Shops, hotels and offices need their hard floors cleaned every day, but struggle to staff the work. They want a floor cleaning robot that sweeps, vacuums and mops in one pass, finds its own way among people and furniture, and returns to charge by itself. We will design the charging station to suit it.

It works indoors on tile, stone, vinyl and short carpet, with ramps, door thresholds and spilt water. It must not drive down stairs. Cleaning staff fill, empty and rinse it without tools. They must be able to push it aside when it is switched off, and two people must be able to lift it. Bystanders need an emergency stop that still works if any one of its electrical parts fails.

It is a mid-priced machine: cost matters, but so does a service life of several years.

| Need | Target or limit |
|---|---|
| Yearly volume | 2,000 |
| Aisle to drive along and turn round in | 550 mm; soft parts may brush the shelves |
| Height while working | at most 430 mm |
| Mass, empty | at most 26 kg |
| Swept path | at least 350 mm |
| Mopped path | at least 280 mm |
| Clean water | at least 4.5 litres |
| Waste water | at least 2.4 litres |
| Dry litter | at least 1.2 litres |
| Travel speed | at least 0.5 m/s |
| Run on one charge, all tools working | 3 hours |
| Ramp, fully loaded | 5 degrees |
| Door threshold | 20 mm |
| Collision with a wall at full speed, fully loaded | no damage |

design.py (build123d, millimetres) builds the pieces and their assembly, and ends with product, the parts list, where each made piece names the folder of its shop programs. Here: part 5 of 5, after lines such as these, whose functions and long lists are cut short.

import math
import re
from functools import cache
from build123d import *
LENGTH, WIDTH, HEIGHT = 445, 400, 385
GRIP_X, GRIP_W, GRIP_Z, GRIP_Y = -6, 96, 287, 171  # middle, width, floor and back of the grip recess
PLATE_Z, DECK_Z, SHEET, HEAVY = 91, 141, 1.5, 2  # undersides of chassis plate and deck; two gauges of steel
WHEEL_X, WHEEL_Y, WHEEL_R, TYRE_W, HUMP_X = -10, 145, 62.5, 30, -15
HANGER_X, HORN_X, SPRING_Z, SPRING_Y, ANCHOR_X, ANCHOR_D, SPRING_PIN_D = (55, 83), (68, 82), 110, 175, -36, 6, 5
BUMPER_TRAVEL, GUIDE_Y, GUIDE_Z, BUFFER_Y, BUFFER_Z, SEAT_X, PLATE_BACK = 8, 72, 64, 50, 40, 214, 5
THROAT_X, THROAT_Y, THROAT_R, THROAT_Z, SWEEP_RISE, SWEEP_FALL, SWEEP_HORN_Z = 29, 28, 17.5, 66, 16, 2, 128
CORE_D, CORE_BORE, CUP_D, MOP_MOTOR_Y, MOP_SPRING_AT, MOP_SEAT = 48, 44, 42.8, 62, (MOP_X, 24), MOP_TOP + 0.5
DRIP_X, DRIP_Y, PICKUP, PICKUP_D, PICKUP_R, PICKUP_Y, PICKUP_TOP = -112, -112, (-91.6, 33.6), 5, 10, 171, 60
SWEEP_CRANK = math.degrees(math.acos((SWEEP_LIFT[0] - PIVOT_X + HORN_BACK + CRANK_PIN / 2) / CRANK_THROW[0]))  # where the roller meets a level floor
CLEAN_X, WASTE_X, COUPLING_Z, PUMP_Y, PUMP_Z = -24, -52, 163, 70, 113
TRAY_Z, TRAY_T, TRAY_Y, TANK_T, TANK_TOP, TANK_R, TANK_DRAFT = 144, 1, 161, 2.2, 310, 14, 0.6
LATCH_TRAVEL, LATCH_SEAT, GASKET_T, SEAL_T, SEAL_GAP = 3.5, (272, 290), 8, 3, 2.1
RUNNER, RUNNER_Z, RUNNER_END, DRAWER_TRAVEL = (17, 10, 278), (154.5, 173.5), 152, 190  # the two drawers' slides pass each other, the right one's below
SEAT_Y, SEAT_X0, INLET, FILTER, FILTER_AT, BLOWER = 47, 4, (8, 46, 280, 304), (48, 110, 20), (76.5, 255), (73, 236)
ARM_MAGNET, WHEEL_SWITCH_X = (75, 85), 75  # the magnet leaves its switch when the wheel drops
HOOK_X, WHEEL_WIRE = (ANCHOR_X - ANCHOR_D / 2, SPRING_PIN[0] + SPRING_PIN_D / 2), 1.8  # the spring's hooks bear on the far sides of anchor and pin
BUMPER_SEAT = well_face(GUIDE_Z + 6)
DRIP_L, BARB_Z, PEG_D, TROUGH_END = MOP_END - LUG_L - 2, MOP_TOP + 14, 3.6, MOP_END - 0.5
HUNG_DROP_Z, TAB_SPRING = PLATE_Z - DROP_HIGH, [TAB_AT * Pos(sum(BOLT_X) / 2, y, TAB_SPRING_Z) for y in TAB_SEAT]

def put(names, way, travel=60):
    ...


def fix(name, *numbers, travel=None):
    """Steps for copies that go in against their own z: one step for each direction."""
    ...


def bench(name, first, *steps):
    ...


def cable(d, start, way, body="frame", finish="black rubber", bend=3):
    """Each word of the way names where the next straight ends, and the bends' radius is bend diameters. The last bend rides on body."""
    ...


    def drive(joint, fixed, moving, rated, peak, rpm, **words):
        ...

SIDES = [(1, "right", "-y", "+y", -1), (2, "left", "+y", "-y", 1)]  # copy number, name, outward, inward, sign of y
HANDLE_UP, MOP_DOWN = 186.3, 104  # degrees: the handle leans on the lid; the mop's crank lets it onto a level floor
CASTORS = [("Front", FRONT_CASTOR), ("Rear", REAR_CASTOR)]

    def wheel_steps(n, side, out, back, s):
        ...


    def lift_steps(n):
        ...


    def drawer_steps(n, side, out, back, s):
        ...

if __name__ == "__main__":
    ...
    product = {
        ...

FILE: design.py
        "springs": [spring for n, side, out, back, s in SIDES for spring in (
            {"copy": f"Wheel spring-{n}", "from": ["frame", [HOOK_X[0], s * SPRING_Y, SPRING_Z]], "to": [f"{side} arm", [HOOK_X[1], s * SPRING_Y, SPRING_Z]]},
            {"copy": f"Bumper spring-{n}", "from": ["frame", [BUMPER_SEAT, s * GUIDE_Y, GUIDE_Z]], "to": ["bumper", [SEAT_X, s * GUIDE_Y, GUIDE_Z]]},
            {"copy": f"Latch spring-{n}", "from": [f"{side} drawer", [GRIP_X, s * (TRAY_Y + 3.3), LATCH_SEAT[0]]], "to": [f"{side} latch", [GRIP_X, s * (TRAY_Y + 3.3), LATCH_SEAT[1]]]})]
        + [{"copy": "Mop spring-1", "from": ["mop deck", [*MOP_SPRING_AT, MOP_SEAT]], "to": ["frame", [*MOP_SPRING_AT, DECK_Z]]},
           {"copy": "Latch spring-3", "from": ["right skirt", list(TAB_SPRING[0].position)], "to": ["skirt latch", list(TAB_SPRING[1].position)]}],
        "rolls": {"along": [1, 0, 0], "wheels": [["right wheel", "Tyre-1"], ["left wheel", "Tyre-2"], ["front castor", "Front castor wheel-1"], ["rear castor", "Rear castor wheel-1"]]},
        "carries": [{"on": ["Clean tank-1"], "newtons": 50}, {"on": ["Waste tank-1"], "newtons": 28}],  # 5.1 and 2.8 litres
        "drives": [
            *[drive(f"{side} wheel", f"Stator-{n}", f"Rotor-{n}", 2, 6, 92) for n, side, *_ in SIDES],
            drive("side brush", "Brush motor-1", "Brush shaft-1", 0.18, 0.5, 200),
            drive("sweeping roller", "Sweep motor-1", "Sweep motor shaft-1", 0.3, 0.8, 1000),
            drive("mop roller", "Mop motor-1", "Mop motor shaft-1", 0.6, 0.9, 300),  # its bridge limits the peak
            drive("sweep lift", "Lift motor-1", "Lift shaft-1", 1, 2, 15),
            drive("mop lift", "Lift motor-2", "Lift shaft-2", 1, 2, 15),
            drive("lidar", "Lidar-1", "Lidar head-1", 0.004, 0.01, 600),
            drive("blower", "Blower-1", "Impeller-1", 0.012, 0.02, 70000),
        ],
        # Supply: the battery (25.2 V, 20 A peak) feeds the power board through the 20 A fuse; the charging contacts reach it through a diode.
        # Logic rail, 25.2 V, 1.5 A, through a 3 A fuse and the main switch, not cut by the stop: the 5 V 3 A converter for computer, lidar and camera, and the control board's 5 V 1 A for its sensors.
        # Drive rail, 25.2 V, 16 A peak: through two 35 A relays in series, whose coils hang on a 0.5 A fuse by the stop switch's two closed contacts.
        #   Behind the first, the controller closes a small third relay, which charges the rail through 47 ohms, and then the second. The third's coil hangs on the second's contact.
        #   The controller reads both sides of each over the monitor cable, and won't start if one has welded.
        #   Wheel driver (6 A peak, 10 A fuse): both hub motors with their encoders, one cable each through the hollow axles; it is set over the wheel bus (CAN), and capped at 79 rpm, which is 0.52 m/s.
        #   Control board (10 A peak, 10 A fuse): four bridges for side brush, mop roller and both lifts, each limited to its motor's peak and read by the controller, which stops a jam;
        #   two fused transistors for the pumps; supply, speed input and tacho of sweep motor and blower, which carry their own drivers.
        # Inputs of the control board, all on pins that bear 5 V: six drop sensors, two wheel-drop switches, two bumper switches, two lift switches, two level switches, the bin switch,
        #   sonar, wall and edge sensors, the battery's data line, and the dock receiver, which looks backward over the charging contacts. The robot reverses only at a creep, to dock.
        # There are no brakes, so that it can be pushed: the wheel driver shorts the windings when its supply is cut, and the lifts lock themselves.
        # Each cable is named by its plug. The ties that hold the looms and grip them at both ends are not drawn
        "cables": [
            cable(6, "battery", "x156 y-4 x20 z236 x-128"),
            cable(2.5, "battery data", "x164 y-4 z272 x60 z222 x-128"),
            cable(3, "monitor", "x138 y-55z232 x120.1"),
            cable(4, "main switch", "x150 y2 x-40 z322 y-22 x-160 x-182z304 x-195.5"),
            cable(4, "stop", "x146 y2 x-80 z322 x-158 y26 x-171.5"),
            cable(4, "blower", "x156 y2 z320 x73 y11z290 z258"),
            cable(2.5, "bin switch", "x146 z257 y-4 x90 z183 x57 y48.5"),
            cable(4, (108, -96, 58), f"z100 x132 y-132 x96 y-173 x78 x60y-182 x44 z{WHEEL_R} x20y-189 x{WHEEL_X} y-147", "right arm"),  # right wheel
            cable(4, (108, -70, 58), f"z100 x132 y132 x96 y173 x78 x60y182 x44 z{WHEEL_R} x20y189 x{WHEEL_X} y147", "left arm"),  # left wheel
            cable(5, "wheel supply", "x158 y-152 z147 y-90 z58"),
            cable(5, "control supply", "x150 z232 x120.1"),
            cable(4, "sweep motor", "x146 y-34 z138 x36 z58 y-48", "sweeping deck"),
            cable(4, "computer supply", "x146 z270 y46 x128.5"),
            cable(2.5, "computer link", "x142 z282 y46 x128.5"),
            cable(3, (128.5, 46, 306), "x152 z334 y20 z314 y0 z338"),  # lidar
            cable(3, (128.5, 46, 294), "x195 y66 z275 y40"),  # camera
            cable(3, "side brush", "x144 z138 y-166 x118 z86.8"),
            cable(2.5, "wall sensor", "x142 z124 y-148 x84 y-172.3"),
            cable(2.5, "right front drop", "x142 z60 y-98 x182 z43"),
            cable(2.5, "wheel bus", "x158 z58"),
            cable(2.5, "right bumper", "x156 y-66 z60 x194 y-50 z47"),
            cable(2.5, "left bumper", "x150 z138 y74 x194 y50 z47"),
            cable(2.5, "left front drop", "x150 z138 y98 x182 z43"),
            cable(2.5, "sweep lift switch", "x146 z120 y-86 x94"),
            cable(3, "sweep lift", "x146 y-14 z120 x0 y-56.3"),
            cable(2.5, "mop lift switch", "x146 y-10 z120 x-44 y-34 x-60"),
            cable(3, "clean pump", "x154 z138 y-70 x-96 z114 x-82"),
            cable(3, "mop lift", "x144 z120 y52 x-152 y-5.3"),
            cable(3, "waste pump", "x144 z138 y70 x-124 z114 x-110"),
            cable(3, "mop motor", "x144 z138 x-72 y178 z78 x-125 z48 y152", "mop deck"),
            cable(2.5, "right rear drop", "x142 z138 y6 x-177 y-72 z83 x-204 y-82"),
            cable(2.5, "left rear drop", "x142 z134 y94 x-177 y72 z83 x-204 y82"),
            *[lead for n, side, out, back, s in SIDES for lead in (
                cable(2.5, f"{side} corner drop", f"x154 z128 y{s * 150} z91"),
                cable(2.5, f"{side} wheel drop", f"x148 z131 y{s * 154} x92 z85 y{s * 170} x{WHEEL_SWITCH_X + 7}"))],
            cable(3, "right contact", "x150 z138 x-140 y-44 x-164 z108 x-184 z91"),
            cable(3, "left contact", "x150 y6 z129 x-150 y44 x-184 z91"),
            cable(2.5, "clean level", "x150 z138 y-38 x-70 y-6 x-102 z162 x-84"),
            cable(2.5, "waste level", "x150 y-26 z138 x-66 y2 x-118 y-14 x-102 y6 z295 x-112"),
            cable(2.5, "sonar", "x156 y0 z196 x198.4"),
            cable(2.5, "receiver", "x154 z134 y6 x-183"),
            cable(2.5, "display", "x158 z248 y0 z305 x194.1"),
            cable(2.5, "edge sensor", "x156 z288 y148 x176.4"),
            cable(6, (CLEAN_X, 0, DECK_Z - 6), f"z{PUMP_Z} y{24 - PUMP_Y}", finish="clear"),  # hoses, 4 mm bore
            cable(6, (CLEAN_X, -PUMP_Y - 24, PUMP_Z), f"y-119 x-46z{DECK_Z - 5} x-122y-120 x{DRIP_X}y{DRIP_Y}z100 z{BARB_Z}", "mop deck", "clear", bend=3.5),  # its bow under the deck gives the mop's stroke
            cable(6, (WASTE_X, PUMP_Y + 24, PUMP_Z), f"y112 x-128 y{PICKUP_Y} x{PICKUP[0]} z{PICKUP_TOP}", "mop deck", "clear"),  # its loop gives the mop's 11 mm
            cable(6, (WASTE_X, 0, DECK_Z - 6), f"z{PUMP_Z} y{PUMP_Y - 24}", finish="clear"),
        ],
        "order": [
            {"put": ["Chassis-1"]},
            *[step for name, castor in CASTORS for step in put(f"{name} castor plate, {name} castor fork, {name} castor wheel", "-z", 90) + fix(f"{name} castor screw", travel=90)],
            *put("Wheel hanger, Mop hanger, Charging contact", "-z", 90), *fix("Hanger screw"), *fix("Contact screw"),
            *put("Spring anchor, Drop sensor-1, Drop sensor-2, Bumper switch, Wheel driver, Clean pump, Waste pump", "+z", 120), *fix("Chassis screw", *range(5, 13), travel=120),
            *put("Drop sensor-3, Drop sensor-4, Drop sensor-5, Drop sensor-6, Wheel switch", "-z", 90), *fix("Drop screw"),
            *put("Bumper cushion", "+x"), *bench("bumper", "Bumper", put("Bumper strip", "+x"), put("Bumper magnet, Bumper spring", "-x")), *put("@bumper", "+x", 90),
            *fix("Bumper washer", travel=130), *fix("Bumper screw", travel=130), *put("Blanking plug", "-x", 10),
            *bench("brush drive", "Brush plate", put("Brush motor, Brush shaft", "+z"), fix("Brush motor screw")), *put("@brush drive", "-z", 90), *fix("Brush plate screw"),

            *bench("mop drive", "Motor cap", put("Shaft seal", "-y"), put("Mop motor, Mop motor shaft", "+y", 130), fix("Mop motor screw"), put("Cup seal, Pickup tube", "+y")),
            *bench("mop deck", "Mop hood", put("Drip bar", "+z"), put("Knob insert", "-y"), put("@mop drive", "+y", 130), fix("Cap screw", 1, 2)),
            *put("@mop deck", "-z", 140), *put("Mop pin", "+y", 120), *put("Clip-3, Clip-4", "-z"),

            *bench("roller", "Roller shaft", put("Brush shell-1", "-x"), put("Brush shell-2", "+x")),
            *bench("drive side", "Drive plate", fix("Bush", 5), put("Side seal-1", "+y"), put("Roller bearing inner-1, Roller bearing outer-1", "+y"), put("Sweep motor, Sweep motor shaft", "+y"), fix("Sweep motor screw")),
            *bench("idler side", "Idler plate", fix("Bush", 6), put("Side seal-2", "-y"), put("Roller bearing inner-2, Roller bearing outer-2", "-y")),
            *bench("sweeping deck", "Sweep hood", put("Lip", "-x"), put("Sole", "-z"), fix("Sole screw"), put("Pickup ramp", "-z"), put("@idler side", "+y"), fix("Hood screw", 1, 2, 3), put("@roller", "-y", 260),
                   put("@drive side", "-y", 90), fix("Hood screw", 4), put("Large pulley, Small pulley", "-y"), fix("Large set screw"), fix("Small set screw"),
                   [{"put": ["Belt-1"], "in_place": "wound"}], put("Belt cover", "-y"), fix("Hood screw", 5, 6)),  # the endless belt is slipped on with the motor slack
            *put("@sweeping deck", "-z", 140),
            *[step for each_side in SIDES for step in wheel_steps(*each_side)],
            *put("@right arm", "-z", 140), *put("@left arm", "-z", 140), *put("Pivot shaft", "-y", 100), *put("Short pivot shaft", "+y", 100), *put("Clip-1, Clip-2, Clip-5, Clip-6", "-z"),
            *put("Wheel spring", "+z"), *put("Spring pin nut-1, Spring pin nut-2", "+z"), *fix("Spring pin"), *fix("Spring pin nut", 3, 4),
            *lift_steps(1), *lift_steps(2), *fix("Chassis screw", 1, 2, 3, 4, travel=120),

            *bench("deck", "Deck", fix("Deck nut"), put("Tank dock, Loom trim, Level trim, Level sensor-1", "+z"), fix("Dock screw"), put("Dock receiver, Wall sensor", "-z")),
            *put("Mop spring", "+z", 90), *put("@deck", "+z"), *fix("Deck screw", 1), *put("Suction hose", "+z", 100),

            *bench("suction unit", "Bin seat", fix("Seat nut"), put("Blower, Impeller", "-y"), fix("Blower screw"), put("Air duct", "-y"), fix("Duct screw"), put("Bin gasket, Bin switch", "+y")),
            *bench("front frame", "Front bulkhead", fix("Front nut"), put("Standoff, Front trim", "-x"), put("Runner-1, Runner-3", "-x"), fix("Runner screw", 1, 2, 3, 4),
                   put("@suction unit", "-x", 130), fix("Seat screw")),
            *put("@front frame", "+z", 220), *fix("Deck screw", 2, 3), *fix("Foot screw"), *put("Control board, Power board, Computer", "+x", 100), *fix("Board screw"),
            *bench("mast", "Mast", put("Grommet", "+x"), put("Lidar, Lidar head", "+z"), put("Display", "+x"), put("Depth camera", "+x"), fix("Sensor screw")), *put("@mast", "+x", 130), *fix("Mast screw"),
            *bench("right guide", "Battery guide-1", fix("Guide nut", 1, 2), fix("Hatch nut", 1)), *bench("left guide", "Battery guide-2", fix("Guide nut", 3, 4), fix("Hatch nut", 2)),
            *bench("handle bracket", "Handle bracket", fix("Bracket nut")),
            *bench("rear frame", "Rear bulkhead", fix("Rear nut"), fix("Socket nut"), put("@right guide", "-x"), put("@left guide", "-x"), put("@handle bracket", "-x"), fix("Guide screw"), fix("Bracket screw"),
                   put("Battery socket, Level sensor-2, Rear trim, Runner-2, Runner-4", "+x"), fix("Socket screw"), fix("Runner screw", 5, 6, 7, 8)),
            *put("@rear frame", "+z", 220), *fix("Deck screw", 4, 5),
            *bench("lid", "Lid", put("Turret", "-z"), fix("Turret screw"), put("Top plate", "-z"), fix("Lid screw")), *put("@lid", "+z", 90), *fix("Top plate screw"),

            *bench("sensor hood", "Sensor hood", put("Edge sensor", [-1, -1, 0])),
            *bench("front shell", "Front shell", put("Sonar", "-x"), put("Upper band, Lower band", "+x", 120), put("@sensor hood", [1, 1, 0])), *put("@front shell", "+x", 130), *fix("Front shell screw"),
            *bench("rear shell", "Rear shell", put("Stop button, Stop knob, Main switch", "-x"), put("Stop nut", "+x"), put("Stop contacts", "+x")), *put("@rear shell", "-x", 120), *fix("Rear shell screw", travel=50),
            *put("Battery", "-x", 120), *put("Battery hatch", "-x", 90), *fix("Thumb screw", travel=30),
            *put("Handle", "-x"), *put("Friction washer", "-x"), *fix("Handle bolt"), *fix("Handle nut"),

            # Roller, trough and idler cap come out as one, without tools: the tab frees the right skirt, and one knob the cap
            *bench("mop roller", "Mop core", put("Drive plug", "+y", 130), put("Idler plug", "-y"), put("Mop bearing inner, Mop bearing outer", "-y"), put("Mop sleeve", "-y", 330)),
            *bench("strainer", "Outlet stopper", put("Strainer", "-y")),
            *bench("trough", "Wringer trough", put("Trough stopper", "-y"), put("@strainer", "+y", 220)),
            *bench("mop cartridge", "Idler cap", put("Mop spindle", "+y"), put("@trough", "+y"), fix("Cap screw", 3), put("@mop roller", "+y", 330)),
            *put("@mop cartridge", "-y", 330), *put("Mop knob", "-y", 30),
            *put("Left skirt", "+y", 230), *fix("Skirt screw"), *fix("Toe screw"),
            *bench("right skirt", "Right skirt", put("Wall window, Skirt tab", "+y"), put("Latch housing", "+y"), put("Latch spring-3", "+y")), *put("@right skirt", "-y", 230),
            *bench("bin lid", "Bin lid", put("Bin seal, Bin flap", "+y"), put("Filter, Bin magnet", "-y")), *bench("bin", "Bin", put("@bin lid", "-y")),
            *[step for each_side in SIDES for step in drawer_steps(*each_side)],
            *bench("side brush", "Brush hub", fix("Tuft", travel=30)), *put("@side brush", "-z"), *fix("Hub screw"),
        ],
        "show": [
            {"move": {"mop lift": MOP_DOWN, "lidar": 720, "blower": 1440}, "seconds": 1.2},
            {"move": {"roll": 400, "side brush": 1440, "sweeping roller": 2880, "mop roller": 1440, "lidar": 2520, "blower": 5040}, "seconds": 2, "steady": True},
            {"move": {"sweep lift": 180 - SWEEP_CRANK, "mop lift": 0, "roll": 250, "lidar": 3240}, "seconds": 1.6},
            {"move": {"right latch": LATCH_TRAVEL}, "seconds": 0.3},
            {"move": {"right drawer": DRAWER_TRAVEL}, "seconds": 1},
        ],
        "spec": {"grams": 23000, "size": [None, None, HEIGHT], "volts": 25.2, "watts": 160, "run_hours": 3,
                 "flows": [{"of": "air", "in": [THROAT_X, THROAT_Y, THROAT_Z - 5], "out": [THROAT_X, SEAT_Y + 4, sum(INLET[2:]) / 2], "bore": 20}]},  # from the sweeping head to the bin's inlet
    }
